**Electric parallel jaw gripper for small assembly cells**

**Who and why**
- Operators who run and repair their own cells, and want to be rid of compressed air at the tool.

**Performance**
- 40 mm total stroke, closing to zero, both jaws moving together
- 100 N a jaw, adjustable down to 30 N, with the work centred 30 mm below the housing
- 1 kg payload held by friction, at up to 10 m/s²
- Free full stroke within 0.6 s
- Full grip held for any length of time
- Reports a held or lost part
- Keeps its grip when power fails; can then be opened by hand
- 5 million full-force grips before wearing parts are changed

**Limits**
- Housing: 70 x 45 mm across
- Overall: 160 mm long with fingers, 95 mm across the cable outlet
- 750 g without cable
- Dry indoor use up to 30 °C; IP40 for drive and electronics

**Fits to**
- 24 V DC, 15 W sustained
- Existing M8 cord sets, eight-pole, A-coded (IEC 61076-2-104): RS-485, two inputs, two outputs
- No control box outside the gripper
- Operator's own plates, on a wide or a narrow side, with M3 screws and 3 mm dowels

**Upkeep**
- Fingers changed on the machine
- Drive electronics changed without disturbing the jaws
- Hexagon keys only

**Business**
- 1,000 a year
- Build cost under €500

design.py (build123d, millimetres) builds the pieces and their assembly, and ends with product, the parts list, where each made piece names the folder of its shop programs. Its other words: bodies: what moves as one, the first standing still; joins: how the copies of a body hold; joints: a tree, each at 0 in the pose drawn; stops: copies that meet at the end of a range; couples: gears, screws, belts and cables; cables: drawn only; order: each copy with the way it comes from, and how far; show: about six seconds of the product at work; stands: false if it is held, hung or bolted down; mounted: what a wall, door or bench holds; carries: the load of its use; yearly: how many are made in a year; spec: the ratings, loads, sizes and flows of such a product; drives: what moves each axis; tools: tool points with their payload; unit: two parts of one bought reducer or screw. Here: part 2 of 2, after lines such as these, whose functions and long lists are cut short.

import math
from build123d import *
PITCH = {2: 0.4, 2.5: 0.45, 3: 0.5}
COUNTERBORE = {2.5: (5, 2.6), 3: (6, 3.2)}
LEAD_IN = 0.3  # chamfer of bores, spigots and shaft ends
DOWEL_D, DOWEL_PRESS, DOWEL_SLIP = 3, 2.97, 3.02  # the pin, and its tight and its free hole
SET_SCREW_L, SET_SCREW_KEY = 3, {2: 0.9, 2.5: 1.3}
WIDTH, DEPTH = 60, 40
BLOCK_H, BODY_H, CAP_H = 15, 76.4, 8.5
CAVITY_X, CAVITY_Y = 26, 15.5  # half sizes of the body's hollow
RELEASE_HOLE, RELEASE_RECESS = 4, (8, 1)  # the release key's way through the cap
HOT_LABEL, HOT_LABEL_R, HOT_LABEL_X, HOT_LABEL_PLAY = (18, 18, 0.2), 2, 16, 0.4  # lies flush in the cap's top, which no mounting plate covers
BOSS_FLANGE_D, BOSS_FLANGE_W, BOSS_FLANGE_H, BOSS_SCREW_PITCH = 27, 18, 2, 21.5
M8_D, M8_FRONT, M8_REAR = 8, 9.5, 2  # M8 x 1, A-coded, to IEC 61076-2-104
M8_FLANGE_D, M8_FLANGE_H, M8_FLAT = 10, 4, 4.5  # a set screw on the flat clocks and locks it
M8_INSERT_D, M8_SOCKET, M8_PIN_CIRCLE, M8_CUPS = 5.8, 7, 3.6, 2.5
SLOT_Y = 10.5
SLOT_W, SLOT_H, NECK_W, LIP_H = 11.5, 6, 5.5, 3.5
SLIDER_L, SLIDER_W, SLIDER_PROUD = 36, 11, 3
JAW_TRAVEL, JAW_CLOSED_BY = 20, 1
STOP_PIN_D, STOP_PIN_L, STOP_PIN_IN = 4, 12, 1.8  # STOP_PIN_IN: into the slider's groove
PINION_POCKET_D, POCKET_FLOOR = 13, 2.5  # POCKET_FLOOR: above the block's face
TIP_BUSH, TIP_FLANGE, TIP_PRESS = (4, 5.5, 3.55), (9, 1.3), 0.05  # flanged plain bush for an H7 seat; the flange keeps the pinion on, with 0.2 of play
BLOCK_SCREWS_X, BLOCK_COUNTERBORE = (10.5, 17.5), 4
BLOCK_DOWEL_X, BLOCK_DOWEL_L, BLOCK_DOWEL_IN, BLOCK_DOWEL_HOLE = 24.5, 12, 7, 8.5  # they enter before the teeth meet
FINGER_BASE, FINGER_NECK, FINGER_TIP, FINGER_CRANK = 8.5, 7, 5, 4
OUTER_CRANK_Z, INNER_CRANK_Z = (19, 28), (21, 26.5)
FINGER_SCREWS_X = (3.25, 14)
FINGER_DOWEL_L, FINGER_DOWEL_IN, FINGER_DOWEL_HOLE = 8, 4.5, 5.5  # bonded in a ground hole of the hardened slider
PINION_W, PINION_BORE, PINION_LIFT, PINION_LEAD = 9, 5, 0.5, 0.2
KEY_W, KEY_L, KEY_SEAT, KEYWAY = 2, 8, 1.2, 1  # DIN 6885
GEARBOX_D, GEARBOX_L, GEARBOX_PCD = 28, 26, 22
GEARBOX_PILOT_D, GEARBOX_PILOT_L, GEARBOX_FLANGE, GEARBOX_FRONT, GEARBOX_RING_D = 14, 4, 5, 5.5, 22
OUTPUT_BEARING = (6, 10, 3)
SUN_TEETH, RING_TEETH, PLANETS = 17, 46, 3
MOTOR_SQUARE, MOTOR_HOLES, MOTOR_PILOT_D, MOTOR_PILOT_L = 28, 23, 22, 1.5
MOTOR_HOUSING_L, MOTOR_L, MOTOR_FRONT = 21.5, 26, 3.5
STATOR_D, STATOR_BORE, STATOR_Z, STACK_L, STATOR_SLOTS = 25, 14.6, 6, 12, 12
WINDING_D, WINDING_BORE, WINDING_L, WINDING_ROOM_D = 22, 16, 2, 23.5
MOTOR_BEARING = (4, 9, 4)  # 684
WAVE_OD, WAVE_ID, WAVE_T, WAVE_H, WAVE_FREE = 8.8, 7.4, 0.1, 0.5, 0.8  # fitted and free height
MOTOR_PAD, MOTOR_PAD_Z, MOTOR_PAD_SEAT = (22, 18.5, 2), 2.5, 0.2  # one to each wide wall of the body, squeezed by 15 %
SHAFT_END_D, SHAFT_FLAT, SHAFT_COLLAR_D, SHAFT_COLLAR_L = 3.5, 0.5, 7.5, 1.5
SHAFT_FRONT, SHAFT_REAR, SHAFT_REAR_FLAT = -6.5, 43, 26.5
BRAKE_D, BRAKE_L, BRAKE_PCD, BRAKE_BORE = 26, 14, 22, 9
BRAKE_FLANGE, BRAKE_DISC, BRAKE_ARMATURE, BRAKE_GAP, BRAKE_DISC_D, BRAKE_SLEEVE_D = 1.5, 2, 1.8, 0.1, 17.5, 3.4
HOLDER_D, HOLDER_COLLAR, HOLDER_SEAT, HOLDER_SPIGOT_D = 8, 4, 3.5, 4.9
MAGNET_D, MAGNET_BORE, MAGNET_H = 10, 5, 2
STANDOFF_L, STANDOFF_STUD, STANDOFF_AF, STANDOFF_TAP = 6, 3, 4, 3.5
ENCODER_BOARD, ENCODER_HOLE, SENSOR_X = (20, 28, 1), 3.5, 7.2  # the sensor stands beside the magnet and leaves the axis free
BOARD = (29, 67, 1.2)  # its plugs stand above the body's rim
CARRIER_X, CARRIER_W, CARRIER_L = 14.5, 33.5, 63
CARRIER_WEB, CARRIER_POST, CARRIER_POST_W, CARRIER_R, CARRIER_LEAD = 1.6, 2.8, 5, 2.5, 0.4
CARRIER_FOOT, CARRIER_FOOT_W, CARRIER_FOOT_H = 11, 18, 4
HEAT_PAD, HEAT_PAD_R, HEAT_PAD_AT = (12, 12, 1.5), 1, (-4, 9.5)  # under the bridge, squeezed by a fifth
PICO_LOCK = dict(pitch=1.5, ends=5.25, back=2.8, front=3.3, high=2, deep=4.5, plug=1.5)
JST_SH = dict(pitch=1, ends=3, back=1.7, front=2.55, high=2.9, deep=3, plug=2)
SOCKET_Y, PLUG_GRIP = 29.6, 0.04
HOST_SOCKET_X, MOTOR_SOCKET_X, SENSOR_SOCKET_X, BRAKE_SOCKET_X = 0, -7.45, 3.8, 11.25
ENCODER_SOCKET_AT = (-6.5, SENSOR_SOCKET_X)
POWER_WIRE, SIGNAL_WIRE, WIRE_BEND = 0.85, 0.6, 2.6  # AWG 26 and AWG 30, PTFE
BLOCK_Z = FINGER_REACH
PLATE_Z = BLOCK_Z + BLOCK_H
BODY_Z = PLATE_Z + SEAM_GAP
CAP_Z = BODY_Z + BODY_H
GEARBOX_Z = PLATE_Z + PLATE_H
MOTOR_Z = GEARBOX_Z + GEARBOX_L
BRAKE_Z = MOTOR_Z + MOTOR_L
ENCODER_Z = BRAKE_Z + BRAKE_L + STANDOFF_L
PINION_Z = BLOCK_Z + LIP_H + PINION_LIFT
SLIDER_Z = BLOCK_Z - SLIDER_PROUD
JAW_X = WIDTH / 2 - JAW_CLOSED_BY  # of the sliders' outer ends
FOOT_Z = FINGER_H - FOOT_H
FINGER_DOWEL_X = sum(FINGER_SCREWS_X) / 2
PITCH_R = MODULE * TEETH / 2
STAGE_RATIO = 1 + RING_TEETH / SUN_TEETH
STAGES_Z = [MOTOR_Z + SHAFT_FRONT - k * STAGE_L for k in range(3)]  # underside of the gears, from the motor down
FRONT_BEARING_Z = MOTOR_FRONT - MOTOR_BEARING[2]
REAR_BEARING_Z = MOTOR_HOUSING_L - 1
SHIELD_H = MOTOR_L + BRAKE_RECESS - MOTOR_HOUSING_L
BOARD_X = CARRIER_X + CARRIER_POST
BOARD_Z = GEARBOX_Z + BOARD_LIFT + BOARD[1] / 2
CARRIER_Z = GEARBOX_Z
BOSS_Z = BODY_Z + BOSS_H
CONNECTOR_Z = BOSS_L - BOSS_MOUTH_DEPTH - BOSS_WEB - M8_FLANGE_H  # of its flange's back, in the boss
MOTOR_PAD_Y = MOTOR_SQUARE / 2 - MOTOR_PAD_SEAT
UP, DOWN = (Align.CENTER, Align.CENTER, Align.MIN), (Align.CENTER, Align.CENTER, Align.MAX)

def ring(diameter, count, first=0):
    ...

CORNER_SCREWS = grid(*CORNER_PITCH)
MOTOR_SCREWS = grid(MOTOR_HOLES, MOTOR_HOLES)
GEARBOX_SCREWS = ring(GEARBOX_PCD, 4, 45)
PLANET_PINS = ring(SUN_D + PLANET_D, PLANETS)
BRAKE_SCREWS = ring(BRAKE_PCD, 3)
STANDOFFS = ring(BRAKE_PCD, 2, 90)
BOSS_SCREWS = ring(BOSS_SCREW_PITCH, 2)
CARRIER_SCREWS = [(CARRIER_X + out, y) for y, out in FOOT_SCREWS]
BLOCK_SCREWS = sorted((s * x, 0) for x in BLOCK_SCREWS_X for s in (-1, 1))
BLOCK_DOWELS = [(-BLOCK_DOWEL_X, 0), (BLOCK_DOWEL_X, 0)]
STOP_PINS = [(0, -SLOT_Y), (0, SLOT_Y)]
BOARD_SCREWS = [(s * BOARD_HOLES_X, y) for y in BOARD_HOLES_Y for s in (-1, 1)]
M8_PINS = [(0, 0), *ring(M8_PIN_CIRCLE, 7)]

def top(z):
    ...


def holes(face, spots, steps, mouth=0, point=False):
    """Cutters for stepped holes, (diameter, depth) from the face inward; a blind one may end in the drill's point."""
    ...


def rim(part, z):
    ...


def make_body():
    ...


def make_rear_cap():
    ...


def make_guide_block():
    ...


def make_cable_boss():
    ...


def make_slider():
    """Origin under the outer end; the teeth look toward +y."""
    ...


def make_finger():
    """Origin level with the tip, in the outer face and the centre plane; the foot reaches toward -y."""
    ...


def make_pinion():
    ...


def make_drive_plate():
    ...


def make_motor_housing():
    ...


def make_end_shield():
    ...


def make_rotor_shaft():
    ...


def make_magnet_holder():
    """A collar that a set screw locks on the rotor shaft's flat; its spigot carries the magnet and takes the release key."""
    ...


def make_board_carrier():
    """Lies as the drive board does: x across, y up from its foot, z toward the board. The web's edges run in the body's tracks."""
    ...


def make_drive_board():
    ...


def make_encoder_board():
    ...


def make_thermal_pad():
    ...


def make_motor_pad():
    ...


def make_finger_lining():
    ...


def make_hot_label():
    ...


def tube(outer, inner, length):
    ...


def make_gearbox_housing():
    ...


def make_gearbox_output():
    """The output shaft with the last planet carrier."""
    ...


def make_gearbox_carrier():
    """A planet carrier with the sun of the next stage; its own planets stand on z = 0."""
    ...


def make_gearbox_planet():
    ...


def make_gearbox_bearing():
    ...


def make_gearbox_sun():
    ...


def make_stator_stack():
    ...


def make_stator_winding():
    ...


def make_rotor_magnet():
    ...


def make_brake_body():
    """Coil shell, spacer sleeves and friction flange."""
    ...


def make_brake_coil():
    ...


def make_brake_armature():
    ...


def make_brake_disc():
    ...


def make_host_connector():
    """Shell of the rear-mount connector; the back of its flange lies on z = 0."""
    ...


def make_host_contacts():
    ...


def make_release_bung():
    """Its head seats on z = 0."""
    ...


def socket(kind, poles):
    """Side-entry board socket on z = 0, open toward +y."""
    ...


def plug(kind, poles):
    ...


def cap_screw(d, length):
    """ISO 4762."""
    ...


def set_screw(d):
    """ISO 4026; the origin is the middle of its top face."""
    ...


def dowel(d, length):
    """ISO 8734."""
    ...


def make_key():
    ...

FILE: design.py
def make_tip_bush():
    """Its flange seats on z = 0."""
    bore, outside, length = TIP_BUSH
    with BuildPart() as bush:
        with Locations((0, 0, TIP_FLANGE[1] - length)):
            add(tube(outside + TIP_PRESS, bore, length))
        chamfer(rim(bush, TIP_FLANGE[1] - length), LEAD_IN)
        add(tube(TIP_FLANGE[0], bore, TIP_FLANGE[1]))
        add(holes(top(TIP_FLANGE[1]), [(0, 0)], [(bore, length)], PINION_LEAD), mode=Mode.SUBTRACT)
    return bush.part


def inner_ring(size):
    bore, outside, width = size
    with BuildPart() as part:
        add(tube(bore + 0.32 * (outside - bore), bore, width))
        with Locations((0, 0, width / 2)):
            Torus((outside + bore) / 4, 0.15 * (outside - bore) + 0.02, mode=Mode.SUBTRACT)  # raceway
    return part.part


def outer_ring(size):
    """With its balls and shields."""
    bore, outside, width = size
    with BuildPart() as part:
        add(tube(outside, outside - 0.3 * (outside - bore), width))
        with Locations((0, 0, 0.3)):
            add(tube(outside, bore + 0.32 * (outside - bore) + 0.06, width - 0.6))
        with Locations(*[(x, y, width / 2) for x, y in ring((outside + bore) / 2, 8)]):
            Sphere(0.15 * (outside - bore))
    return part.part


def make_wave_washer():
    """As fitted: the end shield presses it down from its free height, which preloads the rotor's bearings."""

    def crest_line(d):
        wave = (WAVE_H - WAVE_T) / 2
        return Edge.make_spline([(x, y, wave + wave * math.cos(3 * math.atan2(y, x))) for x, y in ring(d, 36)], periodic=True)

    with BuildPart() as washer:
        extrude(Face.make_surface_from_curves(crest_line(WAVE_ID), crest_line(WAVE_OD)), WAVE_T, dir=(0, 0, 1))
    return washer.part


def make_encoder_magnet():
    with BuildPart() as magnet:
        add(tube(MAGNET_D, MAGNET_BORE, MAGNET_H))
        chamfer(magnet.edges().filter_by(GeomType.CIRCLE), 0.15)
    return magnet.part


def make_standoff():
    with BuildPart() as standoff:
        with BuildSketch():
            RegularPolygon(STANDOFF_AF / 2, 6, major_radius=False)
        extrude(amount=STANDOFF_L)
        Cylinder(1, STANDOFF_STUD, align=DOWN)
        add(holes(top(STANDOFF_L), [(0, 0)], [(2, STANDOFF_TAP)]), mode=Mode.SUBTRACT)
    return standoff.part


# ---- Places
FLIP = Rot(180, 0, 0)
JAWS = [Rot(0, 0, turn) * Pos(-JAW_X, 0, 0) for turn in (0, 180)]
OUTPUT = Rot(0, 0, -90)  # a tooth of the pinion, and the key, point at the near rack
ON_MOTOR, ON_BRAKE = Pos(0, 0, MOTOR_Z), Pos(0, 0, BRAKE_Z)
ON_ROTOR = ON_MOTOR * Rot(0, 0, 180)  # the shaft's flats look toward -x
ON_HOLDER = ON_ROTOR * Pos(0, 0, SHAFT_REAR - HOLDER_SEAT)
ON_BOARD = Plane.YZ.offset(BOARD_X).location * Pos(0, BOARD_Z)
ON_CARRIER = Plane.YZ.offset(CARRIER_X).location * Pos(0, CARRIER_Z)
ON_BOSS = Plane((WIDTH / 2, 0, BOSS_Z), (0, 0, 1), (1, 0, 0)).location
ON_CONNECTOR = ON_BOSS * Pos(0, 0, CONNECTOR_Z)
HOST_SOCKET = ON_BOARD * Pos(HOST_SOCKET_X, SOCKET_Y, BOARD[2])
MOTOR_SOCKET, SENSOR_SOCKET, BRAKE_SOCKET = (ON_BOARD * Pos(x, SOCKET_Y) * Rot(0, 180, 0) for x in (MOTOR_SOCKET_X, SENSOR_SOCKET_X, BRAKE_SOCKET_X))
ENCODER_SOCKET = Pos(*ENCODER_SOCKET_AT, ENCODER_Z + ENCODER_BOARD[2]) * Rot(0, 0, -90)

if __name__ == "__main__":
    slider, finger, finger_lining, motor_pad, standoff = make_slider(), make_finger(), make_finger_lining(), make_motor_pad(), make_standoff()
    gearbox_bearing, planet_carrier, planet = make_gearbox_bearing(), make_gearbox_carrier(), make_gearbox_planet()
    m2x4, m2x18 = (cap_screw(2, length) for length in (4, 18))
    m25x6, m25x8, m25x30 = (cap_screw(2.5, length) for length in (6, 8, 30))
    m3x8, m3x10, m3x12, m3x16 = (cap_screw(3, length) for length in (8, 10, 12, 16))
    block_dowel, finger_dowel, stop_pin = dowel(DOWEL_D, BLOCK_DOWEL_L), dowel(DOWEL_D, FINGER_DOWEL_L), dowel(STOP_PIN_D, STOP_PIN_L)
    motor_inner, motor_outer = inner_ring(MOTOR_BEARING), outer_ring(MOTOR_BEARING)
    sensor_socket, sensor_plug = socket(JST_SH, 5), plug(JST_SH, 5)
    assembly = Compound(children=[
        Pos(0, 0, BODY_Z) * make_body(),  # Body-1
        Pos(0, 0, CAP_Z) * make_rear_cap(),  # Rear cap-1
        *[Pos(x, y, CAP_Z + CAP_H - COUNTERBORE[3][1]) * m3x12 for x, y in CORNER_SCREWS],  # Cap screw
        Pos(0, 0, CAP_Z + CAP_H - RELEASE_RECESS[1]) * make_release_bung(),  # Release bung-1
        Pos(HOT_LABEL_X, 0, CAP_Z + CAP_H - HOT_LABEL[2]) * make_hot_label(),  # Hot label-1
        ON_BOSS * make_cable_boss(),  # Cable boss-1
        *[ON_BOSS * Pos(x, y, BOSS_FLANGE_H) * m25x6 for x, y in BOSS_SCREWS],  # Boss screw
        ON_CONNECTOR * Pos(0, -M8_FLAT - SET_SCREW_L, M8_FLANGE_H / 2) * Rot(90, 0, 0) * set_screw(2.5),  # Connector screw-1
        ON_CONNECTOR * make_host_connector(),  # Host connector-1
        ON_CONNECTOR * make_host_contacts(),  # Host contacts-1
        Pos(0, 0, BLOCK_Z) * make_guide_block(),  # Guide block-1
        *[Pos(x, y, BLOCK_Z + BLOCK_COUNTERBORE) * FLIP * m3x16 for x, y in BLOCK_SCREWS],  # Block screw
        *[Pos(x, y, PLATE_Z - BLOCK_DOWEL_IN) * block_dowel for x, y in BLOCK_DOWELS],  # Block dowel
        *[Pos(x, y, BLOCK_Z + LIP_H + SLOT_H - STOP_PIN_IN) * stop_pin for x, y in STOP_PINS],  # Stop pin
        Pos(0, 0, BLOCK_Z + POCKET_FLOOR) * make_tip_bush(),  # Tip bush-1
        *[jaw * Pos(0, -SLOT_Y, SLIDER_Z) * slider for jaw in JAWS],  # Slider
        *[jaw * Pos(FINGER_CRANK + FINGER_TIP, 0, INNER_CRANK_Z[0] / 2) * Rot(0, 90, 0) * finger_lining for jaw in JAWS],  # Finger lining
        *[jaw * finger for jaw in JAWS],  # Finger
        *[jaw * Pos(x, -SLOT_Y, FOOT_Z) * FLIP * m3x10 for jaw in JAWS for x in FINGER_SCREWS_X],  # Finger screw
        *[jaw * Pos(FINGER_DOWEL_X, -SLOT_Y, SLIDER_Z + FINGER_DOWEL_IN - FINGER_DOWEL_L) * finger_dowel for jaw in JAWS],  # Finger dowel
        OUTPUT * Pos(0, 0, PINION_Z) * make_pinion(),  # Pinion-1
        OUTPUT * Pos(PINION_BORE / 2 - KEY_SEAT, 0, PINION_Z + PINION_W / 2) * Rot(0, 90, 0) * make_key(),  # Key-1
        Pos(0, 0, PLATE_Z) * make_drive_plate(),  # Drive plate-1
        *[Pos(x, y, PLATE_Z + COUNTERBORE[3][1]) * FLIP * m3x8 for x, y in CORNER_SCREWS],  # Plate screw
        Pos(0, 0, GEARBOX_Z) * make_gearbox_housing(),  # Gearbox housing-1
        OUTPUT * Pos(0, 0, GEARBOX_Z) * make_gearbox_output(),  # Gearbox output-1
        *[Pos(0, 0, GEARBOX_Z + z) * gearbox_bearing for z in (-GEARBOX_PILOT_L, GEARBOX_FRONT - OUTPUT_BEARING[2])],  # Gearbox bearing
        *[OUTPUT * Pos(0, 0, z) * planet_carrier for z in STAGES_Z[:2]],  # Gearbox carrier
        *[OUTPUT * Pos(x, y, z) * planet for z in STAGES_Z for x, y in PLANET_PINS],  # Gearbox planet
        ON_ROTOR * Pos(0, 0, SHAFT_FRONT) * make_gearbox_sun(),  # Gearbox sun-1
        *[Pos(x, y, PLATE_Z + COUNTERBORE[2.5][1]) * FLIP * m25x8 for x, y in GEARBOX_SCREWS],  # Gearbox screw
        ON_MOTOR * make_motor_housing(),  # Motor housing-1
        *[ON_MOTOR * Pos(0, s * MOTOR_PAD_Y, MOTOR_PAD_Z + MOTOR_PAD[1] / 2) * Rot(-90 * s, 0, 0) * motor_pad for s in (-1, 1)],  # Motor pad
        ON_MOTOR * Pos(0, 0, STATOR_Z) * make_stator_stack(),  # Motor stator-1
        ON_MOTOR * Pos(0, 0, STATOR_Z) * make_stator_winding(),  # Motor winding-1
        ON_MOTOR * Pos(0, 0, STATOR_Z) * make_rotor_magnet(),  # Motor rotor-1
        ON_ROTOR * make_rotor_shaft(),  # Rotor shaft-1
        *[ON_MOTOR * Pos(0, 0, z) * motor_inner for z in (FRONT_BEARING_Z, REAR_BEARING_Z)],  # Motor bearing inner
        *[ON_MOTOR * Pos(0, 0, z) * motor_outer for z in (FRONT_BEARING_Z, REAR_BEARING_Z)],  # Motor bearing outer
        ON_MOTOR * Pos(0, 0, REAR_BEARING_Z + MOTOR_BEARING[2]) * make_wave_washer(),  # Wave washer-1
        ON_MOTOR * Pos(0, 0, MOTOR_HOUSING_L) * make_end_shield(),  # End shield-1
        *[ON_MOTOR * Pos(x, y, MOTOR_HOUSING_L + SHIELD_H) * m25x30 for x, y in MOTOR_SCREWS],  # Motor screw
        ON_BRAKE * make_brake_body(),  # Brake body-1
        ON_BRAKE * Pos(0, 0, BRAKE_FLANGE + BRAKE_DISC + BRAKE_ARMATURE + BRAKE_GAP) * make_brake_coil(),  # Brake coil-1
        ON_BRAKE * Pos(0, 0, BRAKE_FLANGE + BRAKE_DISC) * make_brake_armature(),  # Brake armature-1
        ON_ROTOR * Pos(0, 0, MOTOR_L + BRAKE_FLANGE) * make_brake_disc(),  # Brake disc-1
        *[ON_BRAKE * Pos(x, y, BRAKE_L) * m2x18 for x, y in BRAKE_SCREWS],  # Brake screw
        ON_HOLDER * make_magnet_holder(),  # Magnet holder-1
        ON_HOLDER * Pos(SHAFT_END_D / 2 - SHAFT_FLAT + SET_SCREW_L, 0, HOLDER_COLLAR / 2) * Rot(0, 90, 0) * set_screw(2),  # Holder screw-1
        ON_HOLDER * Pos(0, 0, HOLDER_COLLAR) * make_encoder_magnet(),  # Encoder magnet-1
        *[ON_BRAKE * Pos(x, y, BRAKE_L) * standoff for x, y in STANDOFFS],  # Standoff
        Pos(0, 0, ENCODER_Z) * make_encoder_board(),  # Encoder board-1
        *[Pos(x, y, ENCODER_Z + ENCODER_BOARD[2]) * m2x4 for x, y in STANDOFFS],  # Encoder screw
        ON_CARRIER * make_board_carrier(),  # Board carrier-1
        *[Pos(x, y, CARRIER_Z + CARRIER_FOOT_H) * m25x8 for x, y in CARRIER_SCREWS],  # Carrier screw
        ON_BOARD * Pos(*HEAT_PAD_AT, CARRIER_WEB - CARRIER_POST) * make_thermal_pad(),  # Thermal pad-1
        ON_BOARD * make_drive_board(),  # Drive board-1
        *[ON_BOARD * Pos(x, y, BOARD[2]) * m2x4 for x, y in BOARD_SCREWS],  # Board screw
        HOST_SOCKET * socket(PICO_LOCK, 8),  # Host socket-1
        HOST_SOCKET * plug(PICO_LOCK, 8),  # Host plug-1
        MOTOR_SOCKET * socket(PICO_LOCK, 5),  # Motor socket-1
        MOTOR_SOCKET * plug(PICO_LOCK, 5),  # Motor plug-1
        BRAKE_SOCKET * socket(JST_SH, 2),  # Brake socket-1
        BRAKE_SOCKET * plug(JST_SH, 2),  # Brake plug-1
        *[place * sensor_socket for place in (SENSOR_SOCKET, ENCODER_SOCKET)],  # Encoder socket
        *[place * sensor_plug for place in (SENSOR_SOCKET, ENCODER_SOCKET)],  # Encoder plug
    ])


# ---- Wiring
PX, NX, PY, NY, PZ, NZ = [1, 0, 0], [-1, 0, 0], [0, 1, 0], [0, -1, 0], [0, 0, 1], [0, 0, -1]


def poles_of(place, kind, poles):
    """Where the wires leave a plug, in the order of y."""
    spots = [place * Pos((k - (poles - 1) / 2) * kind["pitch"], kind["front"] + kind["plug"], kind["high"] / 2) for k in range(poles)]
    return sorted((tuple(spot.position) for spot in spots), key=lambda p: p[1])


def wire(d, colour, *way):
    return {"d": d, "finish": f"{colour} plastic", "through": [["housing", list(at), heading] for at, heading in way]}


def arch(start, pole):
    """From a wire that rises at start, over, and down into the plug."""
    start, pole = Vector(start), Vector(pole)
    way, r = (pole - start).normalized(), min(WIRE_BEND, (pole - start).length / 2)
    crown = [start + Vector(0, 0, r) + way * r, pole + Vector(0, 0, r) - way * r]
    return [(start, PZ), *[(at, list(way)) for at in crown[:1 + ((crown[1] - crown[0]).length > 0.1)]], (pole, NZ)]


def host_wires():
    """From the connector's solder cups up the side bay, and over into the plug."""
    cups = sorted((tuple((ON_CONNECTOR * Pos(x, y, -M8_REAR - M8_CUPS)).position) for x, y in M8_PINS), key=lambda p: p[1])
    for (x, y, z), (px, py, pz), colour in zip(cups, poles_of(HOST_SOCKET, PICO_LOCK, 8), ("pink", "grey", "yellow", "green", "brown", "white", "blue", "red")):
        rise = CAVITY_X - WIRE_BEND + (z - BOSS_Z) / 2
        yield wire(POWER_WIRE, colour, ((x, y, z), NX), ((rise + WIRE_BEND, y, z), NX), ((rise, y, z + WIRE_BEND), PZ), ((rise, y, BOSS_Z + 8), PZ),
                   *arch((px + 2 * WIRE_BEND, py, pz), (px, py, pz)))


def lead(d, colour, start, side, level, pole):
    """Out of a coil toward -x, up beside the brake, round behind a standoff, which keeps it off the rotor, and over into the plug."""
    (x, y, z), bend, across = start, WIRE_BEND, [0, side, 0]
    back, lane, high = -MOTOR_SQUARE / 2 - 4, side * (CAVITY_Y - 1.2), BRAKE_Z + BRAKE_L + 0.6 + 0.9 * level
    rise = ENCODER_BOARD[0] / 2 + 5 - level
    return wire(d, colour, (start, NX), ((back + bend, y, z), NX), ((back, y, z + bend), PZ), ((back, y, high - bend), PZ),
                ((back, y + side * bend, high), across), ((back, lane - side * bend, high), across), ((back + bend, lane, high), PX),
                ((rise - bend, lane, high), PX), ((rise, lane, high + bend), PZ), *arch((rise, lane, pole[2]), pole))


def drive_wires():
    cores = [(SIGNAL_WIRE, "white"), (SIGNAL_WIRE, "white"), (POWER_WIRE, "yellow"), (POWER_WIRE, "green"), (POWER_WIRE, "blue")]  # thermistor, then phases
    for level, ((d, colour), pole) in enumerate(zip(cores, poles_of(MOTOR_SOCKET, PICO_LOCK, 5))):
        y = 0.9 * (level - 2)
        yield lead(d, colour, (-math.sqrt(WINDING_D**2 / 4 - y**2), y, MOTOR_Z + STATOR_Z + STACK_L + WINDING_L / 2), -1, level, pole)
    for level, y, pole, colour in zip((4, 3), (3.5, 4.5), poles_of(BRAKE_SOCKET, JST_SH, 2), ("red", "black")):
        yield lead(SIGNAL_WIRE, colour, (-math.sqrt(BRAKE_D**2 / 4 - y**2), y, BRAKE_Z + BRAKE_L / 2), 1, level, pole)
    ends = zip(poles_of(ENCODER_SOCKET, JST_SH, 5), poles_of(SENSOR_SOCKET, JST_SH, 5))
    for ((x, y, z), (px, py, pz)), colour in zip(ends, ("red", "black", "white", "yellow", "green")):  # bowed aside, for slack and for the release key
        yield wire(SIGNAL_WIRE, colour, ((x, y, z), PX), ((x + 6, y + 2, z), PX), ((px - WIRE_BEND, py, pz + WIRE_BEND), PX), ((px, py, pz), NZ))


def copies(name, count):
    return [f"{name}-{k + 1}" for k in range(count)]


def thread(d, start, end, male=False):
    return {"male": male, "d": d, "pitch": PITCH[d], "from": list(start), "to": list(end)}


def made(folder, material, finish, **more):
    return {"folder": folder, "material": material, "finish": finish, **more}


def bought(name, material, finish, grams, **more):
    return {"bought": name, "material": material, "finish": finish, "grams": grams, **more}


def pin(d, length, grams):
    return bought(f"hardened dowel pin {d} m6 x {length}, steel, ISO 8734", "hardened steel, 60 HRC", "ground steel", grams)


def put(names, way, travel):
    return {"put": [names] if isinstance(names, str) else names, "from": way, "travel": travel}


GEARBOX = "planetary gearbox 28 mm, 3 stages, 51:1, 2 N m, peak 3 N m, NEMA 11 input, keyed output shaft with a journal, to drawing"
WINDING_OHMS, BRAKE_OHMS = 7.5, 192  # between two phase leads; the brake's coil
MOTOR = f"frameless brushless motor {STATOR_D} x {STACK_L}, bore 6, 24 V, 1 A, {WINDING_OHMS} ohm, 0.045 N m, peak 0.07 N m, class F, 10k thermistor in the winding"
BRAKE = "spring-applied brake 0.06 N m, 24 V, 3 W to release, 0.75 W to stay released, 26 x 14"
CONNECTOR = "circular connector M8 A, 8 pins, male, panel, rear mount, 30 V, 1.5 A"
PLANET_COPIES = copies("Gearbox planet", 3 * PLANETS)
MM_PER_DEGREE = math.radians(PITCH_R)
JAW_RANGE = [-JAW_CLOSED_BY, JAW_TRAVEL - JAW_CLOSED_BY]
PINION_RANGE = [travel / MM_PER_DEGREE for travel in JAW_RANGE]
GRIP_FORCE, PAYLOAD = 100, 1
PINION_TORQUE, PINION_PEAK = 1.7, 2.6  # 45 and 70 mN m at the motor, 51:1, 75 % efficient

product = {
    "name": "Electric parallel gripper",
    "yearly": 1000,
    "pieces": {
        "Body": made("body", "aluminium 6063-T6", "#77797a anodised aluminium"),
        "Rear cap": made("rear_cap", "aluminium 6061-T6", "#161717 anodised aluminium"),
        "Guide block": made("guide_block", "aluminium 7075-T6", "#161717 anodised aluminium"),
        "Cable boss": made("cable_boss", "brass C360", "#6c6d6e nickel"),
        "Slider": made("slider", "stainless steel 420", "ground steel"),
        "Finger": made("finger", "aluminium 6061-T6", "#3c3d3e anodised aluminium"),
        "Pinion": made("pinion", "case-hardening steel 16MnCr5", "steel"),
        "Drive plate": made("drive_plate", "aluminium 6061-T6", "aluminium"),
        "Motor housing": made("motor_housing", "aluminium 6061-T6", "aluminium"),
        "End shield": made("end_shield", "aluminium 6061-T6", "aluminium"),
        "Rotor shaft": made("rotor_shaft", "stainless steel 303", "stainless steel"),
        "Magnet holder": made("magnet_holder", "brass C360", "brass"),
        "Board carrier": made("board_carrier", "aluminium 6061-T6", "aluminium"),
        "Thermal pad": made("thermal_pad", "silicone", "light blue silicone"),
        "Motor pad": made("motor_pad", "silicone", "light blue silicone"),
        "Drive board": made("drive_board", "FR4", "green"),
        "Encoder board": made("encoder_board", "FR4", "green"),
        "Gearbox housing": bought(GEARBOX, "steel", "blackened steel", 62, threads=[
            *[thread(2.5, (x, y, 0), (x, y, GEARBOX_FRONT - 0.3)) for x, y in GEARBOX_SCREWS],
            *[thread(2.5, (x, y, GEARBOX_L), (x, y, GEARBOX_L - GEARBOX_FLANGE)) for x, y in MOTOR_SCREWS]]),
        "Gearbox output": bought(GEARBOX, "hardened steel", "steel", 10),
        "Gearbox carrier": bought(GEARBOX, "hardened steel", "steel", 5.5),
        "Gearbox planet": bought(GEARBOX, "hardened steel", "ground steel", 1),
        "Gearbox bearing": bought(GEARBOX, "bearing steel", "ground steel", 0.8),
        "Gearbox sun": bought(GEARBOX, "hardened steel", "steel", 1.3),
        "Motor stator": bought(MOTOR, "laminated silicon steel", "steel", 19),
        "Motor winding": bought(MOTOR, "copper, potted", "copper", 10.5),
        "Motor rotor": bought(MOTOR, "steel ring with neodymium magnets", "nickel", 11),
        "Brake body": bought(BRAKE, "mild steel S235", "zinc steel", 24, threads=[thread(2, (x, y, BRAKE_L), (x, y, BRAKE_L - STANDOFF_STUD - 1)) for x, y in STANDOFFS]),
        "Brake coil": bought(BRAKE, "copper, potted", "copper", 5),
        "Brake armature": bought(BRAKE, "mild steel S235", "nitrided grey steel", 5),
        "Brake disc": bought(BRAKE, "steel hub, disc with linings", "black linings", 1.5),
        "Host connector": bought(CONNECTOR, "brass, nickel plated", "nickel", 4),
        "Host contacts": bought(CONNECTOR, "PA66 with gold-plated pins", "black plastic", 0.5),
        "Release bung": bought("rubber blanking plug for a 4 mm hole, head 6.5, panel 1.5", "rubber NBR", "black rubber", 0.08),
        "Hot label": bought("self-adhesive label 18 x 18 x 0.2, hot-surface sign with the words: metal plate only", "polyester film", "yellow plastic", 0.09),
        "Finger lining": bought("polyurethane pad 19.5 x 11 x 1, 90 Shore A, friction at least 0.2", "polyurethane rubber", "black rubber", 0.26),
        "Host socket": bought("Molex Pico-Lock 1.5 socket, 8 poles, 2 A", "PA66", "black plastic", 0.3),
        "Host plug": bought("Molex Pico-Lock 1.5 plug, 8 poles, 2 A", "PA66", "black plastic", 0.2),
        "Motor socket": bought("Molex Pico-Lock 1.5 socket, 5 poles, 2.5 A", "PA66", "black plastic", 0.2),
        "Motor plug": bought("Molex Pico-Lock 1.5 plug, 5 poles, 2.5 A", "PA66", "black plastic", 0.15),
        "Brake socket": bought("JST SH socket, 2 poles, 1 A", "PA66", "white plastic", 0.1),
        "Brake plug": bought("JST SH plug, 2 poles, 1 A", "PA66", "white plastic", 0.05),
        "Encoder socket": bought("JST SH socket, 5 poles, 1 A", "PA66", "white plastic", 0.15),
        "Encoder plug": bought("JST SH plug, 5 poles, 1 A", "PA66", "white plastic", 0.1),
        "Encoder magnet": bought("ring magnet 10 x 5 x 2, magnetised across, neodymium N42SH", "neodymium, nickel plated", "nickel", 0.88),
        "Motor bearing inner": {"bought": "BEARING 684"},
        "Motor bearing outer": {"bought": "BEARING 684"},
        "Tip bush": bought("flanged plain bush 4 x 5.5 x 3.55, flange 9 x 1.3, plastic, to drawing", "filled pa6 with solid lubricant", "dark grey plastic", 0.13),
        "Wave washer": bought(f"wave spring washer for bearing 684, {WAVE_OD} x {WAVE_ID} x {WAVE_T}, free height {WAVE_FREE}, 3 N at {WAVE_H}", "spring steel", "bright steel", 0.02, flexible=True),
        "Key": bought("parallel key DIN6885 A 2 x 2 x 8, steel C45", "steel C45", "bright steel", 0.24),
        "Block dowel": pin(DOWEL_D, BLOCK_DOWEL_L, 0.66),
        "Finger dowel": pin(DOWEL_D, FINGER_DOWEL_L, 0.44),
        "Stop pin": pin(STOP_PIN_D, STOP_PIN_L, 1.18),
        "Standoff": bought("male-female hexagon standoff M2 x 6 + 3, 4 across flats, brass", "brass", "brass", 0.7, threads=[
            thread(2, (0, 0, 0), (0, 0, -STANDOFF_STUD), True), thread(2, (0, 0, STANDOFF_L), (0, 0, STANDOFF_L - STANDOFF_TAP))]),
        "Cap screw": {"bought": "ISO4762 M3x12"},
        "Block screw": {"bought": "ISO4762 M3x16"},
        "Plate screw": {"bought": "ISO4762 M3x8"},
        "Finger screw": {"bought": "ISO4762 M3x10", "finish": "stainless steel"},
        "Gearbox screw": {"bought": "ISO4762 M2.5x8"},
        "Carrier screw": {"bought": "ISO4762 M2.5x8"},
        "Boss screw": {"bought": "ISO4762 M2.5x6"},
        "Connector screw": {"bought": "ISO4026 M2.5x3"},
        "Holder screw": {"bought": "ISO4026 M2x3"},
        "Motor screw": {"bought": "ISO4762 M2.5x30"},
        "Brake screw": {"bought": "ISO4762 M2x18"},
        "Encoder screw": {"bought": "ISO4762 M2x4"},
        "Board screw": {"bought": "ISO4762 M2x4"},
    },
    "bodies": {
        "housing": ["Body-1"],
        "jaw A": ["Slider-1", "Finger-1", "Finger lining-1", "Finger dowel-1", "Finger screw-1", "Finger screw-2"],
        "jaw B": ["Slider-2", "Finger-2", "Finger lining-2", "Finger dowel-2", "Finger screw-3", "Finger screw-4"],
        # The pinion is keyed, and held between the output shaft's shoulder and the tip bush's flange.
        "pinion": ["Gearbox output-1", *PLANET_COPIES[6:], "Pinion-1", "Key-1"],
        "second stage": ["Gearbox carrier-2", *PLANET_COPIES[3:6]],
        "first stage": ["Gearbox carrier-1", *PLANET_COPIES[:3]],
        "rotor": ["Rotor shaft-1", "Motor rotor-1", *copies("Motor bearing inner", 2), "Gearbox sun-1", "Brake disc-1", "Magnet holder-1", "Holder screw-1", "Encoder magnet-1"],
    },

    # Every screw and standoff goes in with medium thread-locker; guides, racks and pinion are greased.
    "joins": [
        ["Motor stator-1", "Motor housing-1", "glue"], ["Motor rotor-1", "Rotor shaft-1", "glue"], ["Gearbox sun-1", "Rotor shaft-1", "glue"],
        ["Encoder magnet-1", "Magnet holder-1", "glue"],
        ["Thermal pad-1", "Board carrier-1", "glue"],  # it clings by its tacky face and is held by the board's squeeze
        *[[pad, "Motor housing-1", "glue"] for pad in copies("Motor pad", 2)],  # self-adhesive; a slip film faces the body
        *[[inner, "Rotor shaft-1", "press"] for inner in copies("Motor bearing inner", 2)],
        ["Tip bush-1", "Guide block-1", "press"], ["Release bung-1", "Rear cap-1", "press"], ["Hot label-1", "Rear cap-1", "glue"],
        *[[f"{name}-{k}", seat, "press"] for name, seat in (("Block dowel", "Drive plate-1"), ("Stop pin", "Guide block-1")) for k in (1, 2)],
        *[[f"Finger dowel-{k}", f"Slider-{k}", "glue"] for k in (1, 2)],  # retaining compound
        *[[f"Finger lining-{k}", f"Finger-{k}", "glue"] for k in (1, 2)],
        *[[f"{name} socket-1", "Drive board-1", "solder"] for name in ("Host", "Motor", "Brake", "Encoder")], ["Encoder socket-2", "Encoder board-1", "solder"],
        # The plugs are pushed in and pull out again: JST SH holds by friction, Pico-Lock by side latches as well
        *[[f"{name} plug-1", f"{name} socket-1", "press"] for name in ("Host", "Motor", "Brake", "Encoder")], ["Encoder plug-2", "Encoder socket-2", "press"],
    ],
    "joints": [
        {"name": "pinion", "type": "hinge", "on": "housing", "moves": "pinion", "at": [0, 0, PINION_Z + PINION_W / 2], "axis": PZ, "range": PINION_RANGE},
        {"name": "jaw A", "type": "slide", "on": "housing", "moves": "jaw A", "at": [SLIDER_L / 2 - JAW_X, -SLOT_Y, BLOCK_Z + LIP_H + SLOT_H / 2], "axis": PX, "range": JAW_RANGE},
        {"name": "jaw B", "type": "slide", "on": "housing", "moves": "jaw B", "at": [JAW_X - SLIDER_L / 2, SLOT_Y, BLOCK_Z + LIP_H + SLOT_H / 2], "axis": NX, "range": JAW_RANGE},
        {"name": "second stage", "type": "hinge", "on": "housing", "moves": "second stage", "at": [0, 0, STAGES_Z[1]], "axis": PZ},
        {"name": "first stage", "type": "hinge", "on": "housing", "moves": "first stage", "at": [0, 0, STAGES_Z[0]], "axis": PZ},
        {"name": "rotor", "type": "hinge", "on": "housing", "moves": "rotor", "at": [0, 0, MOTOR_Z + STATOR_Z + STACK_L / 2], "axis": PZ},
    ],
    "stops": [
        {"joint": "jaw A", "at": JAW_RANGE[0], "between": ["Slider-1", "Stop pin-1"]},
        {"joint": "jaw B", "at": JAW_RANGE[0], "between": ["Slider-2", "Stop pin-2"]},
        {"joint": "jaw A", "at": JAW_RANGE[1], "between": ["Finger lining-1", "Finger lining-2"]},
        {"joint": "jaw B", "at": JAW_RANGE[1], "between": ["Finger lining-2", "Finger lining-1"]},
    ],
    "couples": [
        {"follows": "jaw A", "drive": "pinion", "ratio": MM_PER_DEGREE, "between": ["Slider-1", "Pinion-1"]},
        {"follows": "jaw B", "drive": "pinion", "ratio": MM_PER_DEGREE, "between": ["Slider-2", "Pinion-1"]},
        {"follows": "second stage", "drive": "pinion", "ratio": STAGE_RATIO, "between": ["Gearbox carrier-2", "Gearbox planet-7"], "unit": True},
        {"follows": "first stage", "drive": "second stage", "ratio": STAGE_RATIO, "between": ["Gearbox carrier-1", "Gearbox planet-4"], "unit": True},
        {"follows": "rotor", "drive": "first stage", "ratio": STAGE_RATIO, "between": ["Gearbox sun-1", "Gearbox planet-1"], "unit": True},
    ],
    # A grip of 100 N takes up to 1.7 N m at the pinion, with the friction of the guides; a free stroke takes 0.57 s,
    #   at 3,600 rpm of the motor and with a creep at 5 mm/s over the last 0.4 mm only.
    # Holding: the motor keeps the grip under current control, with the brake released. The jaws follow a part that settles,
    #   and their closing on reports a lost one. The brake sets only without power or on a fault; it holds nearly three times what the grip turns back.
    # Heat: rated torque, held for good, makes 9 to 10 W in the winding. The pads lead it into the body, at 0.75 K/W; in a room of 25 C
    #   the winding reaches 70 C and the body 45 C on a metal bracket, or 95 and 70 C in free air. At 110 C the brake sets and a fault is reported.
    # Contact: full speed is for moves between taught places. The jaws meet the work and the stops at 5 mm/s, which adds 0.4 N m at most;
    #   an obstacle met at full speed trips the current within 1 ms, and the rotor's 30 mJ then bring 2.5 to 3.5 N m, about the gearbox's peak.
    # Homing: on the host's command, against the open stops, at 5 mm/s and 30 N. After a power cut the grip is first taken up again, by current alone.
    # Release without power: pull the bung out of the rear cap and turn the rotor with a 2.5 hexagon key. The brake slips at 0.06 N m,
    #   and each turn opens the jaws by 1.4 mm.
    "drives": [{"joint": "pinion", "by": ["Motor stator-1", "Motor rotor-1"], "rated": PINION_TORQUE, "peak": PINION_PEAK, "speed": 420, "brake": True}],
    "tools": [{"on": "Finger-1", "at": [FINGER_CRANK + FINGER_TIP - JAW_X, 0, INNER_CRANK_Z[0] / 2], "payload_kg": PAYLOAD}],
    # 24 V rail: from the host, 0.6 A sustained and 1.2 A peak, through the M8 connector and the host lead to J1 of the drive board,
    #   then a 1.5 A time-lag fuse, a reverse-polarity diode, a surge clamp and 141 uF. The same lead carries RS-485, two NPN inputs
    #   and two short-circuit-proof NPN outputs of 0.1 A, which all share the supply's 0 V.
    # 3.3 V rail: the LMR16006 converter on the drive board, 0.1 A, for the microcontroller, the transceiver and the encoder.
    # Motor: DRV8313 bridge (2.5 A peak) with three shunts, J2, three phase leads; 1 A rated, 1.5 A peak.
    # Thermistors: one in the winding, by two more leads to J2; one on the drive board, at the bridge.
    # Brake: DRV8871 full bridge, J3, two leads; 0.125 A to release, then pulsed to half. Switched off, it empties the coil into the rail in 2 ms.
    # Encoder: MA732, 14 bit, on the encoder board, beside the ring magnet; five-wire SPI lead to J4. Its 1.5 kHz filter and its trim
    #   for the side field are written at the board's test, and a table takes out what is left.
    # Stop: the cell's emergency stop cuts the 24 V rail. Below 20 V the brake is dropped and closes in 5 ms;
    #   for 8 ms the capacitors feed the 0.45 A that keep the grip from running back, and then the bridge is dead.
    "cables": [*host_wires(), *drive_wires()],
    "order": [
        {"group": "rotor", "steps": [
            {"put": ["Rotor shaft-1"]},
            put("Motor rotor-1", PZ, 40),
            put(["Motor bearing inner-1", "Motor bearing outer-1"], NZ, 15),
            put(["Motor bearing inner-2", "Motor bearing outer-2"], PZ, 25)]},
        {"group": "motor", "steps": [
            {"put": ["Motor housing-1"]},
            put(["Motor stator-1", "Motor winding-1"], PZ, 25),
            put("@rotor", PZ, 35),
            put("Wave washer-1", PZ, 20),
            put("End shield-1", PZ, 25),
            put("Gearbox sun-1", NZ, 10)]},
        {"group": "magnet", "steps": [{"put": ["Magnet holder-1"]}, put("Encoder magnet-1", PZ, 10)]},
        {"group": "encoder", "steps": [{"put": ["Encoder board-1"]}, put("Encoder socket-2", PZ, 5)]},
        {"group": "controller", "steps": [
            {"put": ["Drive board-1"]},
            put("Host socket-1", PX, 5),
            put(["Motor socket-1", "Encoder socket-1", "Brake socket-1"], NX, 5)]},
        {"group": "carrier", "steps": [
            {"put": ["Board carrier-1"]},
            put("Thermal pad-1", PX, 10),
            put("@controller", PX, 10),
            put(copies("Board screw", 4), PX, 10)]},
        {"group": "drive", "steps": [
            {"put": ["Drive plate-1"]},
            put(copies("Block dowel", 2), NZ, 10),
            put(["Gearbox housing-1", "Gearbox output-1", *copies("Gearbox bearing", 2), *copies("Gearbox carrier", 2), *PLANET_COPIES], PZ, 25),
            put(copies("Gearbox screw", 4), NZ, 15),
            put("@motor", PZ, 15),
            put(copies("Motor screw", 4), PZ, 35),
            put(["Brake body-1", "Brake coil-1", "Brake armature-1", "Brake disc-1"], PZ, 20),
            put(copies("Brake screw", 3), PZ, 20),
            put("@magnet", PZ, 10),
            put("Holder screw-1", NX, 15),
            put(copies("Standoff", 2), PZ, 10),
            put("@encoder", PZ, 10),
            put(copies("Encoder screw", 2), PZ, 10),
            put("Encoder plug-2", PX, 15),
            put("Key-1", NY, 10),
            put("Pinion-1", NZ, 20),
            put("Motor pad-1", NY, 10),
            put("Motor pad-2", PY, 10)]},
        *[{"group": f"slider {k}", "steps": [{"put": [f"Slider-{k}"]}, put(f"Finger dowel-{k}", NZ, 10)]} for k in (1, 2)],
        *[{"group": f"finger {k}", "steps": [{"put": [f"Finger-{k}"]}, put(f"Finger lining-{k}", way, 10)]} for k, way in ((1, PX), (2, NX))],
        {"group": "guide", "steps": [
            {"put": ["Guide block-1"]},
            put("Tip bush-1", PZ, 20),
            put("@slider 1", NX, 40),
            put("@slider 2", PX, 40),
            put(copies("Stop pin", 2), PZ, 10)]},  # pressed to depth; their ends stand out to be pulled by
        # Connector, cores and host plug come as one tested lead; the plug trails behind the boss.
        {"group": "boss", "steps": [{"put": ["Cable boss-1"]}, put(["Host connector-1", "Host contacts-1"], NX, 25), put("Connector screw-1", PY, 10)]},
        {"put": ["Body-1"]},
        put("@drive", NZ, 90),
        put(copies("Plate screw", 4), NZ, 15),
        # A sprung spreader between the finger dowels keeps both sliders at their open stops, so that neither can mesh a tooth off.
        # The block's dowels enter first; the release key then turns the pinion until its pointed teeth drop in, and the tip finds its bush last.
        put("@guide", NZ, 20),
        put(copies("Block screw", len(BLOCK_SCREWS)), NZ, 25),
        put("@carrier", PZ, 80),
        put(copies("Carrier screw", 2), PZ, 80),
        put("@boss", PX, 10),  # the host plug goes ahead through the wall, and up the side bay to the rim
        put(copies("Boss screw", 2), PX, 25),
        put(["Host plug-1", "Motor plug-1", "Encoder plug-1", "Brake plug-1"], PZ, 15),
        put("Rear cap-1", PZ, 10),
        put(copies("Cap screw", 4), PZ, 20),
        put("Release bung-1", PZ, 10),
        put("Hot label-1", PZ, 10),
        put("@finger 1", NZ, 10),
        put("@finger 2", NZ, 10),
        put(copies("Finger screw", 4), NZ, 40),
    ],
    "show": [
        {"move": {"pinion": PINION_RANGE[0]}, "seconds": 0.5},
        {"move": {"pinion": PINION_RANGE[1]}, "seconds": 1.2},
        {"move": {"pinion": PINION_RANGE[0]}, "seconds": 1.2},
        {"move": {"pinion": 0.5 * PINION_RANGE[1]}, "seconds": 0.7},
        {"move": {"pinion": 0.65 * PINION_RANGE[1]}, "seconds": 1.2, "steady": True},
        {"move": {"pinion": 0}, "seconds": 1.2},
    ],
    "stands": False,
    "mounted": ["Body-1"],
    "carries": [{"on": copies("Finger", 2), "newtons": 150}],
    "spec": {
        "size": [WIDTH + CONNECTOR_Z + M8_FLANGE_H + M8_FRONT, DEPTH, CAP_Z + CAP_H],
        "grams": 580,
        "volts": 24, "watts": 15, "ip": 40,
        "work": [{"drive": "pinion", "by": "motor", "out": jaw, "travel": JAW_TRAVEL, "newtons": GRIP_FORCE, "rated": 1000 * PINION_TORQUE / 2}
                 for jaw in ("jaw A", "jaw B")],  # the jaws share the pinion's torque
        "loads": [{"on": f"Finger-{k}", "newtons": GRIP_FORCE, "way": [s, 0, 0], "at": [s * (JAW_X - FINGER_CRANK - FINGER_TIP), 0, INNER_CRANK_Z[0] / 2]} for k, s in ((1, -1), (2, 1))],
    },
}
